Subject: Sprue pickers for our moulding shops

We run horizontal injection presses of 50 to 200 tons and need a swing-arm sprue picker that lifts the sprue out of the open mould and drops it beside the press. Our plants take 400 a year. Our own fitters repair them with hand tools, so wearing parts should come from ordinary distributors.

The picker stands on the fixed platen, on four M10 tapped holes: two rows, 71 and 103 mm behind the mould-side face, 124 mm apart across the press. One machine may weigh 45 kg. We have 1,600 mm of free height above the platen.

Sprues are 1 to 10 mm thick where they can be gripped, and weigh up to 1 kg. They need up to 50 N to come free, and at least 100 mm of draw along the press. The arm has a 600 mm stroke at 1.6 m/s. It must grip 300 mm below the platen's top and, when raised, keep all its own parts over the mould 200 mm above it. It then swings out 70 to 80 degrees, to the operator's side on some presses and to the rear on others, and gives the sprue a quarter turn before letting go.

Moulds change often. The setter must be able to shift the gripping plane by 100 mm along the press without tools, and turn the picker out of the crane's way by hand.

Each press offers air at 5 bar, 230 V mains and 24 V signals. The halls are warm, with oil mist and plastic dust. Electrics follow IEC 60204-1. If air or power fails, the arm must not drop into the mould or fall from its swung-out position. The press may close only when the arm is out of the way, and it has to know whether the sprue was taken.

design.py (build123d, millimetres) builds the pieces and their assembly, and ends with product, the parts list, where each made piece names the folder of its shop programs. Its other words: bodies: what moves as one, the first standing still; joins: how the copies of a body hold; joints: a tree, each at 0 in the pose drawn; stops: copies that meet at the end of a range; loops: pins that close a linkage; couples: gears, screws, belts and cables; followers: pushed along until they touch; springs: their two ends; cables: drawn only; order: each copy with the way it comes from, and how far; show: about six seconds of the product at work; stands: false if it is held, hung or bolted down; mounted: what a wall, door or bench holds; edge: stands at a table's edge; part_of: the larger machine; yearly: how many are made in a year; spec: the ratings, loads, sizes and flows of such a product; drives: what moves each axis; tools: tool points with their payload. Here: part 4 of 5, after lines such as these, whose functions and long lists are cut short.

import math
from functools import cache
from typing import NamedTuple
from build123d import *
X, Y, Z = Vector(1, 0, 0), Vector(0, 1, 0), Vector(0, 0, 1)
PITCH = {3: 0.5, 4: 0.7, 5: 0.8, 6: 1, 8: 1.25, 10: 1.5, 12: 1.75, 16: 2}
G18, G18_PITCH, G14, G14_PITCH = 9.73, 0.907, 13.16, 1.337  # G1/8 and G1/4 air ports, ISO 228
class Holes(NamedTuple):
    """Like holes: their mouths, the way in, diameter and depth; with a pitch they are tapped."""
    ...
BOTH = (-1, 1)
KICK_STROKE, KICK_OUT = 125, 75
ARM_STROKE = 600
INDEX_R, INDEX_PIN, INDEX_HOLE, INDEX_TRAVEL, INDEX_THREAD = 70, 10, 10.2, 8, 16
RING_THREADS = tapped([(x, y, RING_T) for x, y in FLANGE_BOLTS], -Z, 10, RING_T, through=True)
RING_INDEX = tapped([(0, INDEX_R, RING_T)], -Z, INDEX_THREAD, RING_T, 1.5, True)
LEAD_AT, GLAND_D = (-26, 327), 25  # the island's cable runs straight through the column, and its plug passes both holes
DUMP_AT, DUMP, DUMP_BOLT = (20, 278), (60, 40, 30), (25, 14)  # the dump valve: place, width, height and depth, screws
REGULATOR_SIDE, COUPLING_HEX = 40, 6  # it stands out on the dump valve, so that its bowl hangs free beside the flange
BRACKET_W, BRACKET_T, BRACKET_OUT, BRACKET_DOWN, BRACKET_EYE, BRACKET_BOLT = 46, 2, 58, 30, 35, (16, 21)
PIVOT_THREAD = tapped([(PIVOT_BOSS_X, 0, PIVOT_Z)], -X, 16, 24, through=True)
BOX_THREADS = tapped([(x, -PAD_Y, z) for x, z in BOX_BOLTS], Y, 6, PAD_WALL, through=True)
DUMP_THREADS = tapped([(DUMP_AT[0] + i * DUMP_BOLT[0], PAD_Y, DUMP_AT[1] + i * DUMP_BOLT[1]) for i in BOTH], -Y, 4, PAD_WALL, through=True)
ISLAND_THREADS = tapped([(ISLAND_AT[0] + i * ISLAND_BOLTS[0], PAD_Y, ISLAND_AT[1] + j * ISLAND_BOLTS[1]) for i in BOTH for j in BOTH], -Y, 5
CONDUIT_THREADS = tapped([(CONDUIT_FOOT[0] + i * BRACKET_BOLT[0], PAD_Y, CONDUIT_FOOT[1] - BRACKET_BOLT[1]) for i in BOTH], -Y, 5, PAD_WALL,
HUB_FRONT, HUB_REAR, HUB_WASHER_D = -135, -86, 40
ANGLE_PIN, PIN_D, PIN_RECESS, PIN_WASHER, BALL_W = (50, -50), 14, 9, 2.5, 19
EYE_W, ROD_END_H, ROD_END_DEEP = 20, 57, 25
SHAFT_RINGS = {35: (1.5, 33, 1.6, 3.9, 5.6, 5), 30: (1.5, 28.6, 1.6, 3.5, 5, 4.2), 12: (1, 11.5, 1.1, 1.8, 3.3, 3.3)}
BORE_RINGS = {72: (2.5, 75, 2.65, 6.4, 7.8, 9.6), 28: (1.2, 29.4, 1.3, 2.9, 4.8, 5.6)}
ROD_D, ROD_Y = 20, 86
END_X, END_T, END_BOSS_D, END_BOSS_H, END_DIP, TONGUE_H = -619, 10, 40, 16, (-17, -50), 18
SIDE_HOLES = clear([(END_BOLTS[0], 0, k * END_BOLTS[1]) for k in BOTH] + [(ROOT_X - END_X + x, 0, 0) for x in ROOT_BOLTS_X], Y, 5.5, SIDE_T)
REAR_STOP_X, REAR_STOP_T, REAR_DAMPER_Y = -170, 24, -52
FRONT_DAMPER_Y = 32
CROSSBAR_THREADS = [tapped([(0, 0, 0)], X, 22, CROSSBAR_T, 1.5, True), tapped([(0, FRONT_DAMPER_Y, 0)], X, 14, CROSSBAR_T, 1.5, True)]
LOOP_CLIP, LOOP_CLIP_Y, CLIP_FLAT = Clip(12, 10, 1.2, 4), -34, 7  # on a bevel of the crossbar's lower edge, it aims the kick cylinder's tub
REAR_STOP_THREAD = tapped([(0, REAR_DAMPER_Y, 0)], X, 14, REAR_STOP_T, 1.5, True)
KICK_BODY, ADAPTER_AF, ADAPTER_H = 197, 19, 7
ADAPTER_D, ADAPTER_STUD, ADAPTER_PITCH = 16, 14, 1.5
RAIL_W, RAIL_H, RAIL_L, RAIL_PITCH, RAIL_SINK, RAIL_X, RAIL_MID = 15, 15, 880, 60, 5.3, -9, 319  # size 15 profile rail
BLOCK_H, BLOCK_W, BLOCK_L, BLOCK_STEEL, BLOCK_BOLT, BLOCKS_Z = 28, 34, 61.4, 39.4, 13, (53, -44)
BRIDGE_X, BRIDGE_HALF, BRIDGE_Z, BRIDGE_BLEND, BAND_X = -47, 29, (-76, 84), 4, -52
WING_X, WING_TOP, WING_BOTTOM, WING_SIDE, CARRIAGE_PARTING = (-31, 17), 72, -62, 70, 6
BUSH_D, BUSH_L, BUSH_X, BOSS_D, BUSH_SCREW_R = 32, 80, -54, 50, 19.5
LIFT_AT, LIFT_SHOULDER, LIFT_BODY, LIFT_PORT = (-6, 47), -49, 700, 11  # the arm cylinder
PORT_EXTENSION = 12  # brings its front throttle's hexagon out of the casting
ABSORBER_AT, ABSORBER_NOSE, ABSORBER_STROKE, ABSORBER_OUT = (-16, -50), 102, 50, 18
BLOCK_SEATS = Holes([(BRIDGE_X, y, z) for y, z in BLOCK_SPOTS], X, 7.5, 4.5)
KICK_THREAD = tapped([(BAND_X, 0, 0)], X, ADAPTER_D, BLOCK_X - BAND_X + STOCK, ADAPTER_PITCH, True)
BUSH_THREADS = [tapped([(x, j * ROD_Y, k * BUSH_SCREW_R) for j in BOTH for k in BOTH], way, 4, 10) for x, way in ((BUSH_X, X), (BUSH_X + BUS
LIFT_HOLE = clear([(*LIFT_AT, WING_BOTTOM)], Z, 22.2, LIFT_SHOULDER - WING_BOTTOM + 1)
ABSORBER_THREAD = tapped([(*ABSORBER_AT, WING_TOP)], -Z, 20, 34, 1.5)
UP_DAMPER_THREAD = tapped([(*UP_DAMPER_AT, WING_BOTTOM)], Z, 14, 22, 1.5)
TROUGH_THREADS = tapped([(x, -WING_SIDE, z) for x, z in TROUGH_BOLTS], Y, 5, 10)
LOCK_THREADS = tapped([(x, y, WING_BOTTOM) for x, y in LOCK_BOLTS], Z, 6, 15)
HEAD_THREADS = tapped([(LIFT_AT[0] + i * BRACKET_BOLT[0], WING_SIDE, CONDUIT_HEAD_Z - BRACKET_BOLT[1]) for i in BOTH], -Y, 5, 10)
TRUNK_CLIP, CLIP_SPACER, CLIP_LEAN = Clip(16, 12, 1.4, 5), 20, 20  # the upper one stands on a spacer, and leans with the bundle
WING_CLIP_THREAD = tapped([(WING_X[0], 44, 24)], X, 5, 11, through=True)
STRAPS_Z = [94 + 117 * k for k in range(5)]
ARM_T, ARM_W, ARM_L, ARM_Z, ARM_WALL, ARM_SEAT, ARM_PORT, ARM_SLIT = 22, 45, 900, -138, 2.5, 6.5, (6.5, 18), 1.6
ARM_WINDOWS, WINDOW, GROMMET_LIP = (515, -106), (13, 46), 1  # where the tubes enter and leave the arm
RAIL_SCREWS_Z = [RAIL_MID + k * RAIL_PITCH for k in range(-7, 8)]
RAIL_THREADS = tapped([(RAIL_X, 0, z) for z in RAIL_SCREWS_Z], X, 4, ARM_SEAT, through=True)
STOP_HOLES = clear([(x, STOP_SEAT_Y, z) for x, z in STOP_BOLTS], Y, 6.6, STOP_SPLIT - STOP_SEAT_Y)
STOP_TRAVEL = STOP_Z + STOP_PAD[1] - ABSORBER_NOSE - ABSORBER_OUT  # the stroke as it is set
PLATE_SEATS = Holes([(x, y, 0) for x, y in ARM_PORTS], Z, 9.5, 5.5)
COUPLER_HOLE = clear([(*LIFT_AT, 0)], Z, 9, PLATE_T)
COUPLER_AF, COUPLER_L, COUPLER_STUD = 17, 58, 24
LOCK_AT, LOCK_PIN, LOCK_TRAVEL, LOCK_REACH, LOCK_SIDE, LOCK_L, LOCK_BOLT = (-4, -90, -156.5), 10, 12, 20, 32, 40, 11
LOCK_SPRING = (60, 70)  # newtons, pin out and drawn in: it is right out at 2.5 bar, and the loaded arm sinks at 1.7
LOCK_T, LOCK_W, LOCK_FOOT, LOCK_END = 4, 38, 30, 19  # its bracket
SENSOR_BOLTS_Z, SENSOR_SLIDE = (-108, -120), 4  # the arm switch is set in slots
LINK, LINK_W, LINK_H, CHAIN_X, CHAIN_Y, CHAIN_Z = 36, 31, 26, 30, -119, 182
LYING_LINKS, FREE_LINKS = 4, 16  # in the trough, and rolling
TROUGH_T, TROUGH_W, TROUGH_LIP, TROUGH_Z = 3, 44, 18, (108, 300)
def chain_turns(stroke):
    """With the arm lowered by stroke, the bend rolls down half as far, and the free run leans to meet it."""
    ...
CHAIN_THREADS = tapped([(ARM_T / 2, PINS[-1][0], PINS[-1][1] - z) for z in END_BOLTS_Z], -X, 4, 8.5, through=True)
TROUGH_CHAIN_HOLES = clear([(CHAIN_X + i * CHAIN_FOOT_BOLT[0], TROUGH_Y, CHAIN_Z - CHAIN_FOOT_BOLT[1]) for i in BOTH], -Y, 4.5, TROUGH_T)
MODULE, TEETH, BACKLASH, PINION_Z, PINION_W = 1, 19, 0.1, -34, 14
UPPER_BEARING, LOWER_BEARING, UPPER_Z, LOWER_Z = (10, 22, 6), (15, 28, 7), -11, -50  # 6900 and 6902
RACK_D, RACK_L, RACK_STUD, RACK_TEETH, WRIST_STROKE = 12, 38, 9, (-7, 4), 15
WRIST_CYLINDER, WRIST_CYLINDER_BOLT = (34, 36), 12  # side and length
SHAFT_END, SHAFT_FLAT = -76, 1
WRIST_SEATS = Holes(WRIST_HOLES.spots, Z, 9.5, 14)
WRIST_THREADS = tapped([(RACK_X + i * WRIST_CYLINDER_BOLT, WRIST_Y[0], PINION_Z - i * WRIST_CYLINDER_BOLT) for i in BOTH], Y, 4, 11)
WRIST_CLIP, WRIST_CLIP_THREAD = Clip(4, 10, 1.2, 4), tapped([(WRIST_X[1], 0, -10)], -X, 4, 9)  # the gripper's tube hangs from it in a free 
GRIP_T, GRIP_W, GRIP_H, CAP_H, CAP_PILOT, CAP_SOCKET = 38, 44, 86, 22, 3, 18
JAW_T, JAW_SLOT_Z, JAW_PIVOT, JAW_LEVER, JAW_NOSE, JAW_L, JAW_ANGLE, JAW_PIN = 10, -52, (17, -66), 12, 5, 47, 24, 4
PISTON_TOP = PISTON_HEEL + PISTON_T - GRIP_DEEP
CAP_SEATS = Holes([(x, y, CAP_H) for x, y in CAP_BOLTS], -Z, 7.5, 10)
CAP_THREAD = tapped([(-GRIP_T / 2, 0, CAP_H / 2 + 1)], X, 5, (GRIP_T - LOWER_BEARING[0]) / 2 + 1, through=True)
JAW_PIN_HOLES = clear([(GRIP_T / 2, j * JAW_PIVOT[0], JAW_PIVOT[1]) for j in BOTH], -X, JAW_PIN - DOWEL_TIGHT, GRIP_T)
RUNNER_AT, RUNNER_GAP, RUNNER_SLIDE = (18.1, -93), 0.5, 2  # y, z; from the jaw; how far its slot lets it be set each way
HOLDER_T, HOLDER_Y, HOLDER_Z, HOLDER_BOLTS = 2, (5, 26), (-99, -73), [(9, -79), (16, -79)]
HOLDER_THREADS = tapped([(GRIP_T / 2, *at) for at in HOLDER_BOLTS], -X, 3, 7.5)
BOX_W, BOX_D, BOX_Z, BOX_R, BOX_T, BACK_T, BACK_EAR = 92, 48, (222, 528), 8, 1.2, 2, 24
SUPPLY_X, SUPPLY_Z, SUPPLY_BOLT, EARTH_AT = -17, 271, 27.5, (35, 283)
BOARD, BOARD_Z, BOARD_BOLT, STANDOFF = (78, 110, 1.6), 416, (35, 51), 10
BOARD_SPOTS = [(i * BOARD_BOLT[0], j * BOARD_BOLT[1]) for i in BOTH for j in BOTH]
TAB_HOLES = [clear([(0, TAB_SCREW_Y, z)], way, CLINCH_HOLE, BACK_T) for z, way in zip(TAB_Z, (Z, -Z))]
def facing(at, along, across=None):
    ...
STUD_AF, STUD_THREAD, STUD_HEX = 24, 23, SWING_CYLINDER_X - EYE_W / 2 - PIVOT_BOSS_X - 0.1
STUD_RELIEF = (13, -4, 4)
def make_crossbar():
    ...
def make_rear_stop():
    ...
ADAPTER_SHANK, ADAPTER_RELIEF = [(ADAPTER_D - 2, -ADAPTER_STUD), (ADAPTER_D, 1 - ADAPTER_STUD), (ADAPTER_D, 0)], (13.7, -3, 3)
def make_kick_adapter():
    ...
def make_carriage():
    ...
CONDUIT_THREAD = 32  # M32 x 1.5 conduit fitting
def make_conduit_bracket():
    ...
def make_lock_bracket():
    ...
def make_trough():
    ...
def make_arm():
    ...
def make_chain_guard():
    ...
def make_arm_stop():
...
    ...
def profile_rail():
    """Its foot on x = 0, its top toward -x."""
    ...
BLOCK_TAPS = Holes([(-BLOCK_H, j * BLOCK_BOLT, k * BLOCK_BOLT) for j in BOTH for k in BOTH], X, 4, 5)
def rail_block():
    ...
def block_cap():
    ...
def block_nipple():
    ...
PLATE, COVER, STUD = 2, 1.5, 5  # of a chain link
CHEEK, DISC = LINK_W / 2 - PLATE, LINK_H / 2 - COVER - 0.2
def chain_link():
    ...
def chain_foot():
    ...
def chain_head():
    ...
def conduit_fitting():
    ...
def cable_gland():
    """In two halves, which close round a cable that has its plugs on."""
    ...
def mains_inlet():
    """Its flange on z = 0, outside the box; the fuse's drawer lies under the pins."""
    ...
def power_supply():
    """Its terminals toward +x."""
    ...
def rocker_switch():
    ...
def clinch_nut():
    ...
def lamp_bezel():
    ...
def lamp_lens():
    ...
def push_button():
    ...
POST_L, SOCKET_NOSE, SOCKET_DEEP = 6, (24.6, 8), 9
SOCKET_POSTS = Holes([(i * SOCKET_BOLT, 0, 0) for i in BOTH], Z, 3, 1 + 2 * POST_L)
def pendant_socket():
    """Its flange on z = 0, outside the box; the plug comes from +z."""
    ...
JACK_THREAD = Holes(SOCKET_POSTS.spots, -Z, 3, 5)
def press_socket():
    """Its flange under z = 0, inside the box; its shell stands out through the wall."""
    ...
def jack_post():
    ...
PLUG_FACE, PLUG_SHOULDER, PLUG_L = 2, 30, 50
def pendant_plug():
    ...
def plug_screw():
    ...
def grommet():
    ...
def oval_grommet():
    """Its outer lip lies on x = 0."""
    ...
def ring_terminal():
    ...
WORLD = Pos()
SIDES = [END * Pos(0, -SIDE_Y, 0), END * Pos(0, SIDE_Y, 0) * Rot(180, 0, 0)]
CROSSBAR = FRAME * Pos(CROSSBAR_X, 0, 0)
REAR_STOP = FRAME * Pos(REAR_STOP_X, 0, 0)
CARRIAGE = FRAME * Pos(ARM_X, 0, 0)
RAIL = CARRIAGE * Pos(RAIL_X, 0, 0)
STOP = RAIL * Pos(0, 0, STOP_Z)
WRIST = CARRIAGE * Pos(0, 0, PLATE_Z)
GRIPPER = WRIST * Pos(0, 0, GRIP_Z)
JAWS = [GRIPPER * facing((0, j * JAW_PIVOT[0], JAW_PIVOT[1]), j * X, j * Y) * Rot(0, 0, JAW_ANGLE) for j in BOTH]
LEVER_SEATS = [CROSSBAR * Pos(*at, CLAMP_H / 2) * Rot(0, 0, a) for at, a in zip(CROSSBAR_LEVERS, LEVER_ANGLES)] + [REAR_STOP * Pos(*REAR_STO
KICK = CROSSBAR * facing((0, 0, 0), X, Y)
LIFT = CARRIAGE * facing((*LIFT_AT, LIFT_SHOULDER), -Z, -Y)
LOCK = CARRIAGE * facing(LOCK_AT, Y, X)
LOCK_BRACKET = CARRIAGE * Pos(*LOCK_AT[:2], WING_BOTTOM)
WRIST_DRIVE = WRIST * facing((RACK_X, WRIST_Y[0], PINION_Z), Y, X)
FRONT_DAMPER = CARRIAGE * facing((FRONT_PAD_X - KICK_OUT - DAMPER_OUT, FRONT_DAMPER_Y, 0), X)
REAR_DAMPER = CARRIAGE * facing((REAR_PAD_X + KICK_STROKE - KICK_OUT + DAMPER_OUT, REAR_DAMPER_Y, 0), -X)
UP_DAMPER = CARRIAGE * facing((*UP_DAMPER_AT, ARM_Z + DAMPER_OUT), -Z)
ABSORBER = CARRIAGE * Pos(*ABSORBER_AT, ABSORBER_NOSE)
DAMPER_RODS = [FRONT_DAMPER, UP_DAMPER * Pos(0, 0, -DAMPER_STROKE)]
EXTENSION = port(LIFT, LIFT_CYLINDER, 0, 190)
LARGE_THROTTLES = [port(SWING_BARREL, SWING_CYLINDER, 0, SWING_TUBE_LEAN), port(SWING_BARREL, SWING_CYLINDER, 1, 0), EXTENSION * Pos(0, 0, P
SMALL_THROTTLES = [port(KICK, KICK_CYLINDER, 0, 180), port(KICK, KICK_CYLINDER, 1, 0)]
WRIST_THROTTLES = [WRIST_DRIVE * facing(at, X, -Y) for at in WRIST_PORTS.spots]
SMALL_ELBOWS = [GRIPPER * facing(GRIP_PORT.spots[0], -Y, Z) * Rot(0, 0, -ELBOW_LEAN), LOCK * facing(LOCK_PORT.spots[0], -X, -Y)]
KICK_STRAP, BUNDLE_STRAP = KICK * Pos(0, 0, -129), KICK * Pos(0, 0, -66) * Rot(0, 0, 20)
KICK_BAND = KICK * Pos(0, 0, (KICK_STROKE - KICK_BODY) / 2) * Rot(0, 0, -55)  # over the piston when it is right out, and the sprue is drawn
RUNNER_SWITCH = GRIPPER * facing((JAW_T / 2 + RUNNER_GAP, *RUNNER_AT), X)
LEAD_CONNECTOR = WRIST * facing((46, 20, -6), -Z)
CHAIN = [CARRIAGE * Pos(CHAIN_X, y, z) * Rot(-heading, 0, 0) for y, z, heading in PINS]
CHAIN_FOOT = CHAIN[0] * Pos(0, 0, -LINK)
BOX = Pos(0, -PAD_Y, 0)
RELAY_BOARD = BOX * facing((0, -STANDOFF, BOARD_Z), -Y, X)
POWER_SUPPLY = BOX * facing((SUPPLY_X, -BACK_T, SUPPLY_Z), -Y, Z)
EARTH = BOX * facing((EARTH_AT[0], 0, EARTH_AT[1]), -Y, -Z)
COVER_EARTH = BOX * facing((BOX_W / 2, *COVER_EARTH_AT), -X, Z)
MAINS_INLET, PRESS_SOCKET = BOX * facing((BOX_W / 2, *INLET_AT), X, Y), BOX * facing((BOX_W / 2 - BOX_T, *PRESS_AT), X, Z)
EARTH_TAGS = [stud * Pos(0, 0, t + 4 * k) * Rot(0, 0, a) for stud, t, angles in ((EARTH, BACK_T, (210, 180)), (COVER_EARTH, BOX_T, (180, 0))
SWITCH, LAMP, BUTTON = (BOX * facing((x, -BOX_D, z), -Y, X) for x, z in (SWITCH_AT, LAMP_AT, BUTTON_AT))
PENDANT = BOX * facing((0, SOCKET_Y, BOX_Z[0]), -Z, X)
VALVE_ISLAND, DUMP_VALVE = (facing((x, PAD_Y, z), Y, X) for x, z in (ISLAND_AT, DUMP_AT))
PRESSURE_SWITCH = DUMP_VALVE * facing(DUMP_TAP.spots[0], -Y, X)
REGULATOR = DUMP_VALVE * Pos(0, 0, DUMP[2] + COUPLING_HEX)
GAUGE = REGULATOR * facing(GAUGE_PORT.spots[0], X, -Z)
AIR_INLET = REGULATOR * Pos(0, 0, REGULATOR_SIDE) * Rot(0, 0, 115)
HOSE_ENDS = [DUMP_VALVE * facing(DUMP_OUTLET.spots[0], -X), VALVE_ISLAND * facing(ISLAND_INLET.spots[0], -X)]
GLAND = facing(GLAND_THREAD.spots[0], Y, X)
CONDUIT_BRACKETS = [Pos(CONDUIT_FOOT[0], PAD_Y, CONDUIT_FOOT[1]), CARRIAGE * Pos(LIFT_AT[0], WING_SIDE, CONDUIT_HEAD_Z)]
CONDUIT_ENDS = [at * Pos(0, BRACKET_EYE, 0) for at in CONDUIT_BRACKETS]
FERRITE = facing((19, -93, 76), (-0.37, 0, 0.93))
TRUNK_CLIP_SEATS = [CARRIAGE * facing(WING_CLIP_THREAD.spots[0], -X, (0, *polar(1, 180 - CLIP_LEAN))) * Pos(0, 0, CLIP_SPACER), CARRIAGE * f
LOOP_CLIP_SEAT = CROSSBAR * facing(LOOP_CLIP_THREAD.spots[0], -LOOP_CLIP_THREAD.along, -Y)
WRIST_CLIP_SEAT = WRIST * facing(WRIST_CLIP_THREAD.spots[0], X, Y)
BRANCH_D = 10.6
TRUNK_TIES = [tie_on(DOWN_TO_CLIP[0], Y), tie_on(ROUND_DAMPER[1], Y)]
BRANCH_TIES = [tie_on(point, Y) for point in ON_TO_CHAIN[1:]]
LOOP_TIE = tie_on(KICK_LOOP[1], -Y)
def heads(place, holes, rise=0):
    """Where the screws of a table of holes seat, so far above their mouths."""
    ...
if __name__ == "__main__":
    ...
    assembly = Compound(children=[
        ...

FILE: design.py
        *[at * button_screw(5, 12) for side in SIDES for at in heads(side, SIDE_HOLES)],  # Side screw
        CROSSBAR * make_crossbar(),  # Crossbar-1
        REAR_STOP * make_rear_stop(),  # Rear stop-1
        *[at * lever_insert(6) for at in LEVER_SEATS],  # Clamp screw
        *[at * lever_handle(6) for at in LEVER_SEATS],  # Clamp lever
        KICK * cylinder_body(KICK_CYLINDER),  # Kick cylinder-1
        KICK * Pos(0, 0, KICK_OUT) * cylinder_rod(KICK_CYLINDER),  # Kick piston-1
        KICK_STRAP * strap(KICK_CYLINDER.tube, 6, 4.8, 5),  # Kick strap-1
        BUNDLE_STRAP * strap(KICK_CYLINDER.tube, LOOP_CLIP.d, 4.8, 5),  # Bundle strap-1
        KICK_BAND * strap(KICK_CYLINDER.tube, REED_D, 8),  # Kick switch band-1
        LOOP_CLIP_SEAT * p_clip(LOOP_CLIP),  # Loop clip-1
        LOOP_CLIP_SEAT * Pos(0, 0, LOOP_CLIP.legs) * button_screw(4, 10),  # Clip screw-1
        CARRIAGE * facing((BAND_X, 0, 0), -X) * make_kick_adapter(),  # Kick adapter-1
        CARRIAGE * facing((BAND_X - ADAPTER_H, 0, 0), -X) * nut(8, 13, 4),  # Kick nut-1
        *[at * absorber_body(LONG_DAMPER) for at in (FRONT_DAMPER, UP_DAMPER)],  # Damper
        *[at * absorber_rod(LONG_DAMPER) for at in DAMPER_RODS],  # Damper rod
        *[at * absorber_cap(LONG_DAMPER) for at in DAMPER_RODS],  # Damper cap
        REAR_DAMPER * absorber_body(SHORT_DAMPER),  # Rear damper-1
        REAR_DAMPER * absorber_rod(SHORT_DAMPER),  # Rear damper rod-1
        REAR_DAMPER * absorber_cap(SHORT_DAMPER),  # Rear damper cap-1
        *[at * nut(14, 21, 7) for at in (CROSSBAR * facing((0, FRONT_DAMPER_Y, 0), -X), *heads(CARRIAGE, UP_DAMPER_THREAD), *heads(REAR_STOP, REAR_STOP_THREAD))],  # Damper nut
        CARRIAGE * make_carriage(),  # Carriage-1
        *[CARRIAGE * facing((BUSH_X, j * ROD_Y, 0), X) * sleeve(ROD_D + 0.04, BUSH_D, BUSH_L) for j in BOTH],  # Ball bush
        *[at * button_screw(4, 8, 9.4) for holes in BUSH_THREADS for at in heads(CARRIAGE, holes)],  # Bush screw
        *[RAIL * Pos(0, 0, z) * rail_block() for z in BLOCKS_Z],  # Rail block
        *[RAIL * Pos(0, 0, z) * Rot(a, 0, 0) * block_cap() for z in BLOCKS_Z for a in (0, 180)],  # Block cap
        RAIL * Pos(-21.5, 0, BLOCKS_Z[0] + BLOCK_L / 2) * block_nipple(),  # Block nipple-1
        *[at * socket_screw(4, 10) for at in heads(CARRIAGE, BLOCK_SEATS, -BLOCK_SEATS.depth)],  # Block screw
        LIFT * cylinder_body(LIFT_CYLINDER),  # Arm cylinder-1
        LIFT * cylinder_rod(LIFT_CYLINDER),  # Arm piston-1
        heads(CARRIAGE, LIFT_HOLE)[0] * nut(22, 30, 7),  # Nose nut-1
        *[CARRIAGE * facing((*LIFT_AT, z), -Z, -Y) * strap(LIFT_CYLINDER.tube, 8, 12) for z in STRAPS_Z],  # Arm strap
        heads(CARRIAGE, WING_CLIP_THREAD)[0] * sleeve(5.3, 10, CLIP_SPACER),  # Clip spacer-1
        *[at * p_clip(TRUNK_CLIP) for at in TRUNK_CLIP_SEATS],  # Trunk clip
        TRUNK_CLIP_SEATS[0] * Pos(0, 0, TRUNK_CLIP.legs) * button_screw(5, 30),  # Spacer screw-1
        TRUNK_CLIP_SEATS[1] * Pos(0, 0, TRUNK_CLIP.legs) * button_screw(5, 12),  # Bridge screw-1
        *[at * bundle_tie(TRUNK_CLIP.d) for at in TRUNK_TIES],  # Trunk tie
        *[at * bundle_tie(BRANCH_D) for at in BRANCH_TIES],  # Branch tie
        LOOP_TIE * bundle_tie(LOOP_CLIP.d),  # Loop tie-1
        EXTENSION * port_extension(),  # Port extension-1
        *[at * throttle_stem(G14) for at in LARGE_THROTTLES[:2]],  # Swing throttle
        *[at * throttle_body(8) for at in LARGE_THROTTLES[:2]],  # Swing throttle banjo
        *[at * throttle_stem() for at in LARGE_THROTTLES[2:]],  # Arm throttle
        *[at * throttle_body(8) for at in LARGE_THROTTLES[2:]],  # Arm throttle banjo
        *[at * throttle_stem() for at in SMALL_THROTTLES],  # Kick throttle
        *[at * throttle_body(6) for at in SMALL_THROTTLES],  # Kick throttle banjo
        ABSORBER * absorber_body(ARM_ABSORBER),  # Absorber-1
        ABSORBER * absorber_rod(ARM_ABSORBER),  # Absorber rod-1
        ABSORBER * absorber_cap(ARM_ABSORBER),  # Absorber cap-1
        CARRIAGE * Pos(*ABSORBER_AT, WING_TOP) * sleeve(20.5, 25, ABSORBER_NUT_Z - WING_TOP),  # Absorber spacer-1
        CARRIAGE * Pos(*ABSORBER_AT, ABSORBER_NUT_Z) * nut(20, 30, 10),  # Absorber nut-1
        LOCK_BRACKET * make_lock_bracket(),  # Lock bracket-1
        *[at * socket_screw(6, 16) for at in heads(CARRIAGE, LOCK_THREADS, LOCK_T)],  # Lock bracket screw
        LOCK * lock_body(),  # Lock cylinder-1
        LOCK * lock_pin(),  # Lock pin-1
        LOCK * Pos(0, 0, LOCK_KNOB) * lock_knob(),  # Lock knob-1
        *[at * socket_screw(4, 12) for at in heads(LOCK, LOCK_TAPS, LOCK_T)],  # Lock screw
        CARRIAGE * Pos(LOCK_AT[0], LOCK_AT[1] + LOCK_T, 0) * up_sensor(),  # Arm switch-1
        *[CARRIAGE * facing((*LOCK_AT[:2], z), -Y) * socket_screw(3, 8) for z in SENSOR_BOLTS_Z],  # Switch screw
        CARRIAGE * make_trough(),  # Chain trough-1
        *[at * socket_screw(5, 12) for at in heads(CARRIAGE, TROUGH_THREADS, TROUGH_T)],  # Trough screw
        CHAIN_FOOT * chain_foot(),  # Chain foot-1
        *[at * chain_link() for at in CHAIN[:-1]],  # Chain link
        CARRIAGE * Pos(ARM_T / 2, 0, 0) * make_chain_guard(),  # Chain guard-1
        CHAIN[-1] * chain_head(),  # Chain head-1
        *[at * button_screw(4, 12) for at in heads(CARRIAGE, TROUGH_CHAIN_HOLES, COVER)],  # Chain foot screw
        *[at * nut(4, 7, 3.2) for at in heads(CARRIAGE, TROUGH_CHAIN_HOLES, -TROUGH_T - 3.2)],  # Chain foot nut
        *[at * button_screw(4, 16) for at in heads(CARRIAGE, CHAIN_THREADS, CHAIN_X - ARM_T / 2 - CHEEK + 0.2 + PLATE)],  # Chain head screw
        *[at * make_conduit_bracket() for at in CONDUIT_BRACKETS],  # Conduit bracket
        *[at * socket_screw(5, 10) for at in heads(WORLD, CONDUIT_THREADS, BRACKET_T) + heads(CARRIAGE, HEAD_THREADS, BRACKET_T)],  # Conduit screw
        *[at * conduit_fitting() for at in CONDUIT_ENDS],  # Conduit fitting
        *[at * Pos(0, 0, -BRACKET_T - 7) * nut(CONDUIT_THREAD, 41, 7) for at in CONDUIT_ENDS],  # Conduit nut
        CARRIAGE * make_arm(),  # Arm-1
        *[CARRIAGE * Pos(ARM_T / 2, 0, z) * oval_grommet() for z in ARM_WINDOWS],  # Arm grommet
        RAIL * Pos(0, 0, RAIL_MID) * profile_rail(),  # Rail-1
        *[at * socket_screw(4, 16) for at in heads(CARRIAGE, RAIL_THREADS, RAIL_H - RAIL_SINK)],  # Rail screw
        STOP * make_arm_stop(),  # Arm stop-1
        STOP * make_stop_jaw(),  # Stop jaw-1
        *[at * socket_screw(6, 30) for at in heads(STOP, STOP_HOLES)],  # Stop screw
        WRIST * make_foot_plate(),  # Foot plate-1
        *[at * socket_screw(5, 20) for at in heads(WRIST, PLATE_SEATS, -PLATE_SEATS.depth)],  # Foot screw
        CARRIAGE * Pos(*LIFT_AT, ARM_Z) * make_rod_coupler(),  # Rod coupler-1
        CARRIAGE * Pos(*LIFT_AT, ARM_Z + COUPLER_L) * nut(10, 16, 5),  # Rod nut-1
        heads(WRIST, COUPLER_HOLE)[0] * nut(8, 13, 6.8, 2.4),  # Coupler nut-1
        WRIST * make_wrist_housing(),  # Wrist housing-1
        *[at * socket_screw(5, 50) for at in heads(WRIST, WRIST_SEATS, -WRIST_SEATS.depth)],  # Wrist screw
        WRIST * make_wrist_shaft(),  # Wrist shaft-1
        WRIST * Pos(0, 0, UPPER_Z) * inner_ring(UPPER_BEARING),  # Upper bearing inner-1
        WRIST * Pos(0, 0, UPPER_Z) * outer_ring(UPPER_BEARING),  # Upper bearing outer-1
        WRIST * Pos(0, 0, LOWER_Z) * inner_ring(LOWER_BEARING),  # Lower bearing inner-1
        WRIST * Pos(0, 0, LOWER_Z) * outer_ring(LOWER_BEARING),  # Lower bearing outer-1
        WRIST * Pos(0, 0, LOWER_Z - WRIST_RING[0]) * circlip(LOWER_BEARING[1], True),  # Wrist circlip-1
        WRIST_DRIVE * Pos(0, 0, WRIST_ROD) * make_wrist_rack(),  # Wrist rack-1
        WRIST_DRIVE * wrist_cylinder_body(),  # Wrist cylinder-1
        WRIST_DRIVE * wrist_cylinder_rod(),  # Wrist piston-1
        *[at * socket_screw(4, 45) for at in heads(WRIST, WRIST_THREADS, WRIST_CYLINDER[1])],  # Wrist cylinder screw
        *[at * small_throttle_stem() for at in WRIST_THROTTLES],  # Wrist throttle
        *[at * small_throttle_body() for at in WRIST_THROTTLES],  # Wrist throttle banjo
        WRIST_CLIP_SEAT * p_clip(WRIST_CLIP),  # Wrist clip-1
        WRIST_CLIP_SEAT * Pos(0, 0, WRIST_CLIP.legs) * button_screw(4, 10),  # Clip screw-2
        *[at * elbow_stud(4) for at in SMALL_ELBOWS],  # Elbow stud
        *[at * elbow_body(4) for at in SMALL_ELBOWS],  # Elbow
        GRIPPER * make_gripper_cap(),  # Gripper cap-1
        heads(GRIPPER, CAP_THREAD, 10 + LOWER_BEARING[0] / 2 - SHAFT_FLAT - GRIP_T / 2)[0] * set_screw(5, 10),  # Gripper set screw-1
        *[at * socket_screw(4, 20) for at in heads(GRIPPER, CAP_SEATS, -CAP_SEATS.depth)],  # Cap screw
        GRIPPER * make_gripper_body(),  # Gripper body-1
        GRIPPER * make_gripper_piston(),  # Gripper piston-1
        GRIPPER * Pos(0, 0, PISTON_SEAL_Z) * o_ring(28, 2),  # Piston seal-1
        GRIPPER * Pos(0, 0, ROD_SEAL_Z) * o_ring(9, 1.5),  # Rod seal-1
        GRIPPER * Pos(0, 0, PISTON_TOP) * make_jaw_spring(),  # Jaw spring-1
        *[at * make_jaw() for at in JAWS],  # Jaw
        *[at * sleeve(0, JAW_PIN, 32) for at in heads(GRIPPER, JAW_PIN_HOLES, -GRIP_T / 2 - 16)],  # Jaw pin

        GRIPPER * Pos(GRIP_T / 2, 0, 0) * make_switch_holder(),  # Switch holder-1
        *[at * socket_screw(3, 8) for at in heads(GRIPPER, HOLDER_THREADS, HOLDER_T)],  # Holder screw
        RUNNER_SWITCH * sleeve(0, 5, GRIP_SENSOR_L),  # Runner switch-1
        *[GRIPPER * facing((GRIP_T / 2 + x, *RUNNER_AT), X) * nut(5, 7, 2.5) for x in (-2.5, HOLDER_T)],  # Runner switch nut
        LEAD_CONNECTOR * lead_connector(),  # Lead connector-1
        BOX * make_box_back(),  # Box back-1
        *[at * socket_screw(6, 12) for at in heads(WORLD, BOX_THREADS, BACK_T)],  # Box screw
        BOX * facing((LEAD_AT[0], -BACK_T, LEAD_AT[1]), -Y) * grommet(),  # Grommet-1
        *[RELAY_BOARD * Pos(*at, -STANDOFF) * sleeve(3, 4.2, STANDOFF) for at in BOARD_SPOTS],  # Standoff
        RELAY_BOARD * make_relay_board(),  # Relay board-1
        *[RELAY_BOARD * Pos(*at, BOARD[2]) * button_screw(3, 6) for at in BOARD_SPOTS],  # Board screw
        POWER_SUPPLY * power_supply(),  # Power supply-1
        *[POWER_SUPPLY * facing((i * SUPPLY_BOLT, 0, -BACK_T), -Z) * button_screw(3, 4) for i in BOTH],  # Supply screw
        EARTH * sleeve(0, 4, 12),  # Earth stud-1
        COVER_EARTH * sleeve(0, 4, 12),  # Earth stud-2
        *[at * ring_terminal() for at in EARTH_TAGS],  # Earth tag
        *[at * Pos(0, 0, 0.8) * nut(4, 7, 3.2) for at in EARTH_TAGS],  # Earth nut
        BOX * make_box_cover(),  # Box cover-1
        *[BOX * facing(Vector(tab.spots[0]) + tab.along * BACK_T, tab.along) * clinch_nut() for tab in TAB_HOLES],  # Cover nut
        *[at * button_screw(4, 6) for tab in TAB_HOLES for at in heads(BOX, tab, BOX_T)],  # Cover screw
        MAINS_INLET * mains_inlet(),  # Mains inlet-1
        PRESS_SOCKET * press_socket(),  # Press socket-1
        *[at * jack_post() for at in heads(PRESS_SOCKET, JACK_THREAD, BOX_T)],  # Jack post
        SWITCH * rocker_switch(),  # Mains switch-1
        LAMP * lamp_bezel(),  # Lamp-1
        LAMP * lamp_lens(),  # Lamp lens-1
        LAMP * Pos(0, 0, -BOX_T - 3) * nut(8, 10, 3),  # Lamp nut-1
        BUTTON * push_button(),  # Reset button-1
        BUTTON * Pos(0, 0, -BOX_T - 3) * nut(12, 14, 3),  # Button nut-1
        PENDANT * pendant_socket(),  # Pendant socket-1
        *[at * button_screw(3, 5) for at in heads(PENDANT, SOCKET_POSTS, BOX_T)],  # Socket screw
        PENDANT * pendant_plug(),  # Pendant plug-1
        *[PENDANT * Pos(x, y, PLUG_SHOULDER) * plug_screw() for x, y, _ in SOCKET_POSTS.spots],  # Plug screw
        FERRITE * sleeve(5.2, 14, 28),  # Ferrite-1
        VALVE_ISLAND * valve_manifold(),  # Valve island-1
        *[VALVE_ISLAND * Pos(0, -VALVE_AT[name], 0) * valve_coil() for name in SOLENOIDS],  # Valve coil
        *[at * socket_screw(5, 30) for at in heads(WORLD, ISLAND_THREADS, ISLAND[2])],  # Island screw
        DUMP_VALVE * dump_valve(),  # Dump valve-1
        DUMP_VALVE * dump_coil(),  # Dump coil-1
        heads(DUMP_VALVE, DUMP_EXHAUST)[0] * silencer(),  # Silencer-1
        PRESSURE_SWITCH * pressure_switch(),  # Pressure switch-1
        *[at * socket_screw(4, 40) for at in heads(WORLD, DUMP_THREADS, DUMP[2])],  # Dump valve screw
        heads(DUMP_VALVE, DUMP_INLET)[0] * double_nipple(),  # Double nipple-1
        REGULATOR * regulator_body(),  # Filter regulator-1
        REGULATOR * regulator_bowl(),  # Filter bowl-1
        REGULATOR * regulator_knob(),  # Regulator knob-1
        GAUGE * gauge_stem(),  # Gauge stem-1
        GAUGE * gauge_case(),  # Gauge-1
        GAUGE * gauge_dial(),  # Gauge dial-1
        AIR_INLET * elbow_stud(10),  # Inlet stud-1
        AIR_INLET * elbow_body(10),  # Inlet elbow-1
        *[at * hose_fitting() for at in HOSE_ENDS],  # Hose fitting
        GLAND * cable_gland(),  # Cable gland-1
    ])


# ================================================================ product
COPIES = {
    **dict.fromkeys(["Kick rod", "Root screw", "End screw", "Switch band", "Damper", "Damper rod", "Damper cap", "Ball bush", "Rail block", "Kick throttle", "Kick throttle banjo"], 2),
    **dict.fromkeys(["Lock bracket screw", "Lock screw", "Switch screw", "Trough screw", "Chain foot screw", "Chain head screw", "Conduit bracket", "Conduit fitting", "Conduit nut", "Stop screw"], 2),
    **dict.fromkeys(["Wrist cylinder screw", "Jaw", "Jaw pin", "Supply screw", "Cover screw", "Socket screw", "Plug screw", "Dump valve screw", "Hose fitting", "Arm grommet"], 2),
    **dict.fromkeys(["Swing throttle", "Swing throttle banjo", "Arm throttle", "Arm throttle banjo", "Angle washer", "Earth stud", "Cover nut"], 2),
    **dict.fromkeys(["Key", "Wrist throttle", "Wrist throttle banjo", "Elbow stud", "Elbow", "Holder screw", "Runner switch nut", "Jack post"], 2),
    **dict.fromkeys(["Trunk clip", "Clip screw", "Trunk tie", "Branch tie", "Chain foot nut"], 2),
    **dict.fromkeys(["Reed switch", "Clamp screw", "Clamp lever", "Damper nut"], 3),
    **dict.fromkeys(["Keeper screw", "Flange screw", "Block cap", "Conduit screw", "Foot screw", "Wrist screw", "Cap screw", "Box screw", "Standoff", "Board screw", "Island screw", "Earth tag", "Earth nut"], 4),
    **dict.fromkeys(["Side screw", "Bush screw", "Block screw"], 8),
    "Arm strap": len(STRAPS_Z), "Valve coil": len(SOLENOIDS), "Rail screw": len(RAIL_SCREWS_Z), "Chain link": len(CHAIN) - 1,
}


def each(names):
    """Copies from a list such as "Crank, Throttle 1 2": all of a piece, or those numbered."""
    copies = []
    for item in names.split(", "):
        name = item.rstrip("0123456789 ")
        copies += [f"{name}-{k}" for k in item[len(name):].split() or range(1, COPIES.get(name, 1) + 1)]
    return copies


def links(first, last):
    return [f"Chain link-{k + 1}" for k in range(first, last)]


def spot(place, *at):
    return [round(v, 3) for v in (place * Pos(*at or (0, 0, 0))).position]


def way(place, direction=Z):
    return [round(v, 5) for v in (place * Pos(direction)).position - place.position]


def thread(d, start, end, male=True, pitch=None):
    return {"male": male, "d": d, "pitch": pitch or PITCH[d], "from": list(start), "to": list(end)}


def along_z(d, z0, z1, male=True, pitch=None):
    return thread(d, (0, 0, z0), (0, 0, z1), male, pitch)


def taps(holes, pitch=None):
    return [thread(holes.d, at, Vector(at) + holes.along * holes.depth, False, pitch or holes.pitch) for at in holes.spots]


def made(name, material, finish, threads=()):
    return {name: {"folder": name.lower().replace(" ", "_"), "material": material, "finish": finish, **({"threads": list(threads)} if threads else {})}}


def unit(bought, *parts, **more):
    """The parts of a bought unit, each as name, material, finish, grams and its threads."""
    return {name: {"bought": bought, "material": material, "finish": finish, "grams": grams, **({"threads": threads} if threads else {}), **more} for name, material, finish, grams, *threads in parts}


def cylinder_unit(name, c, kind, grams):
    nose = [along_z(c.nose[0], 0, c.nose[1], pitch=1.5)] * (c is not SWING_CYLINDER)
    return unit(
        f"round air cylinder {c.bore} x {c.stroke}, {kind}, {round(0.15 * math.pi * c.bore**2)} N at 6 bar",
        (f"{name} cylinder", "stainless steel 304 and aluminium", "aluminium", grams[0], *nose, *taps(Holes(c.ports, -Y, c.port[0], c.port[2]), c.port[1])),
        (f"{name} piston", "stainless steel", "chrome", grams[1], along_z(c.thread[0], c.reach, c.reach + c.thread[2], pitch=c.thread[1])),
    )


def absorber_unit(name, a, finish, grams):
    return unit(
        f"shock absorber M{a.d} x 1.5, stroke {a.stroke}, {a.length} long, spring return",
        (name, "steel C45", finish, grams, along_z(a.d, 0, -a.threaded, pitch=1.5)),
        (f"{name} rod", "steel C45", "chrome", round(0.006 * a.rod**2 * (a.stroke + a.out + 16))),
        (f"{name} cap", "TPU", "black plastic", 2),
    )


def throttle_unit(name, c, tube, *banjo):
    port, pitch, _ = c.port
    stem = (name, "brass", "nickel", round(2 * port), along_z(port, 0, -round(0.6 * port), pitch=pitch))
    return unit(f"one-way flow control elbow {'G1/4' if port == G14 else 'G1/8'}, {tube} mm tube, meter-out, 10 bar", stem, (f"{name} banjo", *banjo))


def elbow_unit(stud, body, size, tube, pitch, grams):
    return unit(f"{size} male elbow for {tube} mm air tube, push-in, 10 bar", (stud, "brass", "nickel", grams[0], along_z(ELBOWS[tube][0], 0, -ELBOWS[tube][1], pitch=pitch)), (body, "pbt", "black plastic", grams[1]))


def lever_unit(stud, handle, d, grams):
    return unit(f"ratchet clamping handle {LEVERS[d][5]} mm with stud M{d} x {LEVERS[d][0]}", (stud, "mild steel", "blackened steel", grams[0], along_z(d, 0, -LEVERS[d][0])), (handle, "zinc die casting", "black paint", grams[1]))


A356, BAR_STOCK, PROFILE, SHEET, FREE_CUTTING = "aluminium A356", "aluminium 6061-T6", "aluminium 6063-T6", "steel DC01", "free-cutting steel 11SMnPb30"
WHITE, BLACK, BLACKENED, ZINC, ANODISED, BLACK_ANODISED = "white paint", "black paint", "blackened steel", "zinc steel", "aluminium", "black"
PIECES = {
    **made("Pedestal", A356, WHITE),
    **made("Swivel ring", "mild steel S235", BLACKENED, taps(RING_INDEX) + taps(RING_THREADS)),
    **made("Spigot", "steel C45", "steel"),
    **made("Keeper", "mild steel S235", ZINC),
    **made("Column", A356, WHITE, taps(PIVOT_THREAD)),
    **made("Swing shaft", "steel C45", BLACKENED),
    **made("Hub washer", "steel C45", BLACKENED),
    **made("Crank", "ductile iron", BLACK),
    **made("Pivot stud", "steel C45", ZINC, [along_z(16, STUD_RELIEF[1], -STUD_THREAD)]),
    **made("Frame root", A356, WHITE),
    **made("End plate", A356, BLACK),
    **made("Kick rod", "hardened shaft steel", "chrome"),
    **made("Side rail", PROFILE, ANODISED),
    **made("Scale rail", PROFILE, ANODISED),
    **made("Crossbar", BAR_STOCK, ANODISED, [t for holes in CROSSBAR_THREADS for t in taps(holes)]),
    **made("Rear stop", BAR_STOCK, BLACK_ANODISED, taps(REAR_STOP_THREAD)),
    **made("Kick adapter", FREE_CUTTING, ZINC, [along_z(ADAPTER_D, ADAPTER_RELIEF[1], -ADAPTER_STUD, pitch=ADAPTER_PITCH)]),
    **made("Carriage", A356, WHITE, taps(KICK_THREAD) + taps(UP_DAMPER_THREAD) + taps(ABSORBER_THREAD)),
    **made("Conduit bracket", SHEET, "nickel"),
    **made("Lock bracket", "mild steel S235", ZINC),
    **made("Chain trough", SHEET, BLACK),
    **made("Arm", PROFILE, ANODISED),
    **made("Chain guard", "aluminium 5052-H32", WHITE),
    **made("Arm stop", "cast steel", "nickel"),
    **made("Stop jaw", "cast steel", "nickel"),
    **made("Foot plate", BAR_STOCK, BLACK_ANODISED),
    **made("Rod coupler", FREE_CUTTING, ZINC),
    **made("Wrist housing", BAR_STOCK, BLACK_ANODISED),
    **made("Wrist shaft", "steel C45", "steel"),
    **made("Wrist rack", "steel C45", "steel"),
    **made("Gripper cap", BAR_STOCK, ANODISED),
    **made("Gripper body", BAR_STOCK, ANODISED),
    **made("Gripper piston", "stainless steel 303", "stainless steel"),
    **made("Jaw", "steel C45", "nickel"),
    **made("Switch holder", SHEET, ZINC),
    **made("Jaw spring", "spring steel", "steel"),
    **made("Box back", SHEET, WHITE),
    **made("Box cover", SHEET, WHITE),
    **made("Relay board", "FR4", "green"),
    **{name: {"bought": size, "finish": BLACKENED} for name, size in {
        "Flange screw": "ISO4762 M10x25", "Keeper screw": "ISO4762 M6x20", "Pinch screw": "ISO4762 M8x40", "Root screw": "ISO4762 M8x35", "End screw": "ISO4762 M8x25",
        "Block screw": "ISO4762 M4x10", "Rail screw": "ISO4762 M4x16", "Lock bracket screw": "ISO4762 M6x16", "Lock screw": "ISO4762 M4x12", "Switch screw": "ISO4762 M3x8", "Trough screw": "ISO4762 M5x12",
        "Chain head screw": "ISO7380 M4x16", "Foot screw": "ISO4762 M5x20", "Wrist screw": "ISO4762 M5x50", "Wrist cylinder screw": "ISO4762 M4x45",
        "Gripper set screw": "ISO4026 M5x10", "Cap screw": "ISO4762 M4x20", "Box screw": "ISO4762 M6x12", "Island screw": "ISO4762 M5x30", "Dump valve screw": "ISO4762 M4x40", "Damper nut": "ISO4035 M14x1.5",
        "Shaft screw": "ISO10642 M12x30", "Stop screw": "ISO4762 M6x30",
    }.items()},
    **{name: {"bought": size} for name, size in {
        "Swivel stop pin": "ISO2338 8x20", "Index nut": "ISO4035 M16x1.5", "Angle pin": "ISO4017 M14x55", "Angle washer": "ISO7089 M14", "Angle nut": "ISO7040 M14", "Rod end nut": "ISO4035 M14x1.5",
        "Side screw": "ISO7380 M5x12", "Kick nut": "ISO4035 M8", "Conduit screw": "ISO4762 M5x10", "Holder screw": "ISO4762 M3x8", "Rod nut": "ISO4035 M10x1.25", "Coupler nut": "ISO7040 M8", "Jaw pin": "ISO2338 4x32",
        "Upper bearing inner": "BEARING 6900", "Upper bearing outer": "BEARING 6900", "Lower bearing inner": "BEARING 6902", "Lower bearing outer": "BEARING 6902", "Piston seal": "ORING 28x2", "Rod seal": "ORING 9x1.5",
        "Standoff": "STANDOFF M3x10", "Board screw": "ISO7045 M3x6", "Supply screw": "ISO7045 M3x4", "Socket screw": "ISO7045 M3x5", "Earth stud": "STUD M4x12", "Earth nut": "ISO4032 M4", "Cover screw": "ISO7380 M4x6", "Cover nut": "CLINCH M4",
        "Chain foot screw": "ISO7380 M4x12", "Chain foot nut": "ISO4032 M4", "Clip screw": "ISO7380 M4x10", "Spacer screw": "ISO7380 M5x30", "Bridge screw": "ISO7380 M5x12",
    }.items()},
    "Jack screw": {"bought": "ISO4762 M10x16", "finish": BLACKENED},
    **unit("spacer sleeve 20.5 x 25 x 12, steel", ("Absorber spacer", "steel", "nickel", 15)),
    "Absorber nut": {"bought": "ISO4035 M20x1.5", "finish": "nickel"},
    **unit("set screw with dog point ISO 4028 M8 x 25", ("Hub screw", "steel", BLACKENED, 7, along_z(8, 0, -21))),
    **unit("index plunger M16x1.5, pin 10, travel 8, no rest position", ("Index plunger", ZINC, ZINC, 38, along_z(INDEX_THREAD, -1, -PLUNGER_THREAD, pitch=1.5)), ("Index pin", "steel pin, blackened, with a pa6 knob", "black", 38)),
    **lever_unit("Swivel clamp", "Swivel lever", 10, (40, 101)),
    **lever_unit("Clamp screw", "Clamp lever", 6, (20, 60)),
    **unit("cone grease nipple M6 x 1", ("Grease nipple", "steel", ZINC, 3, along_z(6, 0, -5.5))),
    **unit("ball bearing 6207-2RS, 35 x 72 x 17", ("Front bearing inner", "bearing steel", "steel", 100), ("Front bearing outer", "bearing steel", "steel", 190)),
    **unit("ball bearing 6206-2RS, 30 x 62 x 16", ("Rear bearing inner", "bearing steel", "steel", 70), ("Rear bearing outer", "bearing steel", "steel", 130)),
    **{name: part for name, kind, sizes, d, grams in (
        ("Housing circlip", "bore circlip DIN 472", BORE_RINGS, 72, 18), ("Wrist circlip", "bore circlip DIN 472", BORE_RINGS, 28, 1.8),
        ("Front circlip", "shaft circlip DIN 471", SHAFT_RINGS, 35, 4), ("Rear circlip", "shaft circlip DIN 471", SHAFT_RINGS, 30, 3.3), ("Pivot circlip", "shaft circlip DIN 471", SHAFT_RINGS, 12, 0.5),
    ) for part in unit("{} {} x {}, groove {} x {}".format(kind, d, *sizes[d]), (name, "spring steel", BLACKENED, grams), flexible=True).values()},
    **unit("parallel key DIN6885 A 8 x 7 x 32, steel C45", ("Key", "steel C45", "steel", 13)),
    **unit("female rod end M14 x 1.5, right-hand, bore 14, 24 kN", ("Rod end", ZINC, ZINC, 115, along_z(PIN_D, -ROD_END_H, ROD_END_DEEP - ROD_END_H, False, 1.5)), ("Rod end ball", "bearing steel", "chrome", 38)),
    **cylinder_unit("Swing", SWING_CYLINDER, "magnetic piston, cushioned, rear eye, extended rod", (820, 560)),
    **cylinder_unit("Kick", KICK_CYLINDER, "magnetic piston", (170, 95)),
    **cylinder_unit("Arm", LIFT_CYLINDER, "cushioned", (620, 450)),
    **unit("cylinder nose nut M22 x 1.5", ("Nose nut", "steel", ZINC, 22, along_z(22, 0, 7, False, 1.5))),
    **unit("reed switch for round cylinders, 24 V, two wires", ("Reed switch", "pa6", "black plastic", 6)),
    **unit("cable tie 7.6 x 200, nylon, 540 N", ("Switch band", "pa66", "black plastic", 2), ("Kick switch band", "pa66", "black plastic", 1.5), flexible=True),
    **unit("cable tie 4.8 x 160, nylon, 220 N", *((name, "pa66", "black plastic", grams) for name, grams in (("Kick strap", 0.9), ("Bundle strap", 1), ("Trunk tie", 0.6), ("Branch tie", 0.5), ("Loop tie", 0.5))), flexible=True),
    **{name: part for name, clip, grams in (("Trunk clip", TRUNK_CLIP, 1.6), ("Loop clip", LOOP_CLIP, 0.9), ("Wrist clip", WRIST_CLIP, 0.5))
       for part in unit(f"nylon P-clip {clip.d} mm, {clip.width} wide, M{clip.screw}, black", (name, "pa66", "black plastic", grams), flexible=True).values()},
    **unit(f"spacer sleeve 5.3 x 10 x {CLIP_SPACER}, aluminium", ("Clip spacer", "aluminium", ANODISED, 3)),
    **unit("hook-and-loop strap 12 x 200", ("Arm strap", "pa66", "black plastic", 2), flexible=True),
    **throttle_unit("Swing throttle", SWING_CYLINDER, 8, "pbt", "black plastic", 5),
    **throttle_unit("Arm throttle", LIFT_CYLINDER, 8, "pbt", "black plastic", 5),
    **throttle_unit("Kick throttle", KICK_CYLINDER, 6, "brass", "nickel", 22),
    **unit("one-way flow control elbow M5, 4 mm tube, meter-out, 10 bar", ("Wrist throttle", "brass", "nickel", 6, along_z(5, 0, -4)), ("Wrist throttle banjo", "pbt", "black plastic", 2)),
    **unit(
        f"extension G1/8 male to female, {PORT_EXTENSION} long, 10 bar",
        ("Port extension", "brass", "nickel", 19, along_z(G18, 0, -6, pitch=G18_PITCH), along_z(G18, PORT_EXTENSION, PORT_EXTENSION - 8, False, G18_PITCH)),
    ),
    **absorber_unit("Damper", LONG_DAMPER, BLACKENED, 70),
    **absorber_unit("Rear damper", SHORT_DAMPER, BLACKENED, 48),
    **absorber_unit("Absorber", ARM_ABSORBER, "nickel", 230),
    **unit("linear ball bush 20 x 32 x 80, long, 1400 N", ("Ball bush", "bearing steel", "ground steel", 180)),
    **unit("flanged button screw ISO 7380-2 M4 x 8", ("Bush screw", "steel", ZINC, 1.4, along_z(4, 0, -8))),
    **unit(
        f"profile rail and carriage 15, standard, {RAIL_L} long, 11.4 kN",
        ("Rail", "bearing steel", "chrome", 1276), ("Rail block", "bearing steel", "ground steel", 166, *taps(BLOCK_TAPS)), ("Block cap", "pom", "red plastic", 7), ("Block nipple", "brass", "nickel", 1),
    ),
    **unit(
        "air lock cylinder 20 x 12, spring out with {} to {} N, non-turning 10 mm latch pin, with hand knob".format(*LOCK_SPRING),
        ("Lock cylinder", "aluminium", ANODISED, 85, *taps(LOCK_PORT), *taps(LOCK_TAPS)), ("Lock pin", "steel C45", "chrome", 40), ("Lock knob", "pa6", "black plastic", 5),
    ),
    **unit("inductive proximity switch 18 x 18 x 34, 5 mm on all metals (factor 1), 24 V DC, PNP, short-circuit-proof", ("Arm switch", "pbt", "blue plastic", 25, *taps(Holes([(0, 0, z) for z in SENSOR_BOLTS_Z], Y, 3, 6)))),
    **unit("drag chain 22 x 23 inside, pitch 36, R48, with end links", ("Chain foot", "PA6-GF30", "black plastic", 9), ("Chain link", "PA6-GF30", "black plastic", 10), ("Chain head", "PA6-GF30", "black plastic", 10)),
    **unit("conduit fitting M32 x 1.5 for 28.5 mm corrugated conduit", ("Conduit fitting", "pa6", "black plastic", 40, along_z(CONDUIT_THREAD, 0, -11, pitch=1.5))),
    **unit("gland locknut M32 x 1.5", ("Conduit nut", "pa6", "black plastic", 5, along_z(CONDUIT_THREAD, 0, 7, False, 1.5))),
    **unit(
        f"compact air cylinder 20 x {WRIST_STROKE}, inside thread M5",
        ("Wrist cylinder", "aluminium", ANODISED, 80, *taps(WRIST_PORTS)), ("Wrist piston", "stainless steel", "stainless steel", 20, along_z(5, WRIST_ROD, WRIST_ROD - RACK_STUD - 2, False)),
    ),
    **elbow_unit("Elbow stud", "Elbow", "M5", 4, 0.8, (2.5, 2.7)),
    **elbow_unit("Inlet stud", "Inlet elbow", "G1/4", 10, G14_PITCH, (14.3, 9.6)),
    **unit("push-in pneumatic fitting G1/4, 10 mm tube, straight, 10 bar", ("Hose fitting", "brass", "nickel", 29, along_z(G14, 0, -7, pitch=G14_PITCH))),
    **unit("inductive proximity switch M5 x 0.5, 1 mm, 24 V DC, PNP, short-circuit-proof", ("Runner switch", "stainless steel", "stainless steel", 4, along_z(5, 0, GRIP_SENSOR_L - 3, pitch=0.5))),
    **unit("panel nut M5 x 0.5", ("Runner switch nut", "brass", "nickel", 0.5, along_z(5, 0, 2.5, False, 0.5))),
    **unit("sensor connector M8, 3 poles, keyed plug and socket on their leads", ("Lead connector", "pur", "black plastic", 10)),
    **unit("rubber grommet for a 25 mm hole, 25 x 19, 2 mm panel", ("Grommet", "rubber", "black rubber", 2.5), flexible=True),
    **unit("oval rubber grommet for a 13 x 46 slot, 2.5 mm panel", ("Arm grommet", "rubber", "black rubber", 0.8), flexible=True),
    **unit("enclosed power supply 24 V 25 W, 1.1 A, 78 x 51 x 28", ("Power supply", "aluminium", ANODISED, 170, *taps(Holes([(i * SUPPLY_BOLT, 0, 0) for i in BOTH], Z, 3, 3)))),
    **unit("earth lug M4 for 1.5 mm2, crimped", ("Earth tag", "copper, tinned", "tin", 0.8)),
    **unit("mains rocker switch, snap-in 28.5 x 22, two poles, 250 V 16 A", ("Mains switch", "pa66", "black plastic", 14.5)),
    **unit("LED pilot lamp M8 x 0.75, 24 V DC 15 mA, red", ("Lamp", "brass", "nickel", 4, along_z(8, 0, -18, pitch=0.75)), ("Lamp lens", "pc", "red plastic", 0.1)),
    **unit("panel nut M8 x 0.75", ("Lamp nut", "brass", "nickel", 0.9, along_z(8, 0, 3, False, 0.75))),
    **unit("IEC appliance inlet C14, 10 A, snap-in, 1.2 mm panel, with fuse 5 x 20, T 1 A", ("Mains inlet", "pa6", "black plastic", 17)),
    **unit("momentary push button M12 x 0.75, 24 V 2 A", ("Reset button", "stainless steel 304", "dark grey paint", 6, along_z(12, 0, -12, pitch=0.75)), ("Button nut", "brass", "nickel", 1.1, along_z(12, 0, 3, False, 0.75))),
    **unit("D-sub socket, 15 poles, with threaded posts", ("Pendant socket", "steel", "nickel", 12, *taps(SOCKET_POSTS._replace(depth=1 + 1.5 * POST_L)))),
    **unit("D-sub plug, 15 poles, with hood", ("Pendant plug", "pvc", "black plastic", 25)),
    **unit("D-sub thumb screw M3 x 24", ("Plug screw", "steel", "black plastic", 3, along_z(3, 6 + POST_L - PLUG_SHOULDER, POST_L - PLUG_SHOULDER))),
    **unit("ferrite sleeve 14 x 28 for 5 mm cable", ("Ferrite", "ferrite", "black plastic", 15)),
    **unit(
        "valve island, 24 V DC 1 W, common 0 V: three detented 5/2 valves with two solenoids, two 5/2 valves with spring return, "
        "a double pilot-operated check valve on the first station and single ones on the third and the last, each with a bleed button, a supply outlet, silenced exhausts, seven sockets, one plug of 19 poles",
        ("Valve island", "aluminium", ANODISED, 760, *taps(ISLAND_INLET, G14_PITCH)), ("Valve coil", "pa6 over copper", "black plastic", 40),
    ),
    **unit(
        "soft-start and dump valve 3/2, G1/4, 24 V DC 1 W, exhausts at rest, G1/8 tapping on its inlet",
        ("Dump valve", "aluminium", ANODISED, 170, *(t for p in (DUMP_INLET, DUMP_OUTLET, DUMP_EXHAUST) for t in taps(p, G14_PITCH)), *taps(DUMP_TAP, G18_PITCH)), ("Dump coil", "pa6 over copper", "black plastic", 45),
    ),
    **unit("pneumatic silencer G1/4, sintered", ("Silencer", "bronze", "brass", 20, along_z(G14, 0, -7, pitch=G14_PITCH))),
    **unit("pressure switch G1/8, opens under 3.5 bar, 42 V 2 A", ("Pressure switch", "brass", "nickel", 35, along_z(G18, 0, -7, pitch=G18_PITCH))),
    **unit("double nipple G1/4, 10 bar", ("Double nipple", "brass", "nickel", 21, along_z(G14, 0, -8, pitch=G14_PITCH), along_z(G14, COUPLING_HEX, COUPLING_HEX + 8, pitch=G14_PITCH))),
    **unit(
        "filter regulator G1/4, 0.5 to 8.5 bar, 40 um",
        ("Filter regulator", "aluminium", "light grey paint", 170, *(t for p in REGULATOR_PORTS for t in taps(p, G14_PITCH)), *taps(GAUGE_PORT, G18_PITCH), *(t for p in REGULATOR_NECKS for t in taps(p, 1))),
        *((name, material, finish, 30, thread(22, (0, j * 20, 20), (0, j * 15, 20), pitch=1)) for j, name, material, finish in ((1, "Filter bowl", "pc", "clear"), (-1, "Regulator knob", "pom", "black plastic"))),
    ),
    **unit("regulator gauge 40 mm, 10 bar, G1/8 at the back", ("Gauge stem", "brass", "brass", 23, along_z(G18, 0, -8, pitch=G18_PITCH)), ("Gauge", "mild steel S235", BLACK, 47), ("Gauge dial", "aluminium", WHITE, 1.5)),
    **unit("D-sub panel connector, 15 pins, with clinch nuts", ("Press socket", "steel", "nickel", 10, *taps(JACK_THREAD))),
    **unit("D-sub jack post M3 x 6", ("Jack post", "brass", "nickel", 0.8, along_z(3, 0, -6))),
    **unit(f"split cable gland M25 x 1.5, cable {ISLAND_CABLE} mm, IP54", ("Cable gland", "pc", "black plastic", 13, along_z(GLAND_D, 0, -10, pitch=1.5))),
}

FREE = range(LYING_LINKS, LYING_LINKS + FREE_LINKS)
BODIES = {
    "pedestal": each("Pedestal, Jack screw, Swivel clamp, Swivel lever"),
    "column": each(
        "Swivel ring, Spigot, Keeper, Keeper screw, Swivel stop pin, Index plunger, Index nut, Column, Flange screw, Grease nipple, Front bearing outer, Rear bearing outer, Housing circlip, Pivot stud, Pivot circlip, "
        "Conduit bracket 1, Conduit screw 1 2, Conduit fitting 1, Conduit nut 1, Box back, Box screw, Grommet, Standoff, Relay board, Board screw, Power supply, Supply screw, Earth stud, Earth tag, Earth nut, Box cover, Cover screw, "
        "Cover nut, Mains inlet, Jack post, Mains switch, Lamp, Lamp lens, Lamp nut, Reset button, Button nut, Pendant socket, Socket screw, Pendant plug, Plug screw, Ferrite, Valve island, Valve coil, Island screw, Filter regulator, Filter bowl, Regulator knob, "
        "Dump valve, Dump coil, Silencer, Pressure switch, Dump valve screw, Double nipple, Gauge stem, Gauge, Gauge dial, Inlet stud, Inlet elbow, Hose fitting, Press socket, Cable gland"
    ),
    "index pin": each("Index pin"),
    "swing barrel": each("Swing cylinder, Reed switch 1 2, Switch band, Swing throttle, Swing throttle banjo"),
    "swing rod": each("Swing piston, Rod end, Rod end nut"),
    "frame": each(
        "Swing shaft, Front bearing inner, Rear bearing inner, Front circlip, Rear circlip, Key, Crank, Pinch screw, Frame root, Hub washer, Shaft screw, Hub screw, Kick rod, Root screw, "
        "End plate, End screw, Scale rail, Side rail, Side screw"
    ),
    "angle pin": each("Angle pin, Angle washer, Angle nut, Rod end ball"),
    "rear stop": each("Rear stop, Clamp screw 3, Clamp lever 3, Rear damper, Damper nut 3"),
    "crossbar": each("Crossbar, Clamp screw 1 2, Clamp lever 1 2, Kick cylinder, Kick strap, Bundle strap, Kick switch band, Reed switch 3, Kick throttle, Kick throttle banjo, Damper 1, Damper nut 1, Loop clip, Clip screw 1"),
    "carriage": each(
        "Carriage, Kick piston, Kick adapter, Kick nut, Damper 2, Damper nut 2, Ball bush, Bush screw, Rail block, Block cap, Block nipple, Block screw, Arm cylinder, Nose nut, Arm strap, Arm throttle, Arm throttle banjo, "
        "Absorber, Absorber spacer, Absorber nut, Lock bracket, Lock bracket screw, Lock cylinder, Lock screw, Elbow stud 2, Elbow 2, Arm switch, Switch screw, Chain trough, Trough screw, Chain foot, Chain foot screw, Chain foot nut, "
        "Conduit bracket 2, Conduit screw 3 4, Conduit fitting 2, Conduit nut 2, Port extension, Clip spacer, Trunk clip, Spacer screw, Bridge screw, Trunk tie, Branch tie, Loop tie"
    ) + links(0, FREE[0]),
    "front damper rod": each("Damper rod 1, Damper cap 1"),
    "up damper rod": each("Damper rod 2, Damper cap 2"),
    "rear damper rod": each("Rear damper rod, Rear damper cap"),
    "absorber rod": each("Absorber rod, Absorber cap"),
    "lock pin": each("Lock pin, Lock knob"),
    "arm": each(
        "Arm, Arm grommet, Rail, Rail screw, Arm piston, Foot plate, Foot screw, Rod coupler, Rod nut, Coupler nut, Chain guard, Chain head, Chain head screw, Wrist housing, Wrist screw, Upper bearing outer, Lower bearing outer, Wrist circlip, "
        "Wrist cylinder, Wrist cylinder screw, Wrist throttle, Wrist throttle banjo, Wrist clip, Clip screw 2, Lead connector"
    ),
    "arm stop": each("Arm stop, Stop jaw, Stop screw"),
    "rack": each("Wrist rack, Wrist piston"),
    "gripper": each("Wrist shaft, Upper bearing inner, Lower bearing inner, Gripper cap, Gripper set screw, Cap screw, Gripper body, Jaw spring, Jaw pin, Switch holder, Holder screw, Runner switch, Runner switch nut, Elbow stud 1, Elbow 1"),
    "gripper piston": each("Gripper piston, Piston seal, Rod seal"),
    "near jaw": each("Jaw 1"),
    "far jaw": each("Jaw 2"),
    **{f"link {k + 1}": links(k, k + 1) for k in FREE},
}


def link_body(k):
    return "carriage" if k < FREE[0] else f"link {k + 1}" if k in FREE else "arm"


def joint(name, kind, on, moves, place, axis, limits, **more):
    return {"name": name, "type": kind, "on": on, "moves": moves, "at": spot(place), "axis": way(place, axis), "range": list(limits), **more}


KICK_ON = KICK_STROKE - KICK_OUT
CROSSBAR_FORWARD = round(END_X - FRONT_DAMPER.position.X + LONG_DAMPER.length)  # till the damper's tail is at the end plate
REAR_STOP_SLIDE = (CROSSBAR_FORWARD - KICK_STROKE, HUB_FRONT - REAR_STOP_X - REAR_STOP_T)
STOP_SLACK = ARM_STROKE - STOP_TRAVEL
LINK_BEND, CLOSING_PIN = 55, FREE[2]
TURNS = dict(enumerate(chain_turns(0), FREE[0]))
RACK_RATIO = math.radians(MODULE * TEETH / 2)
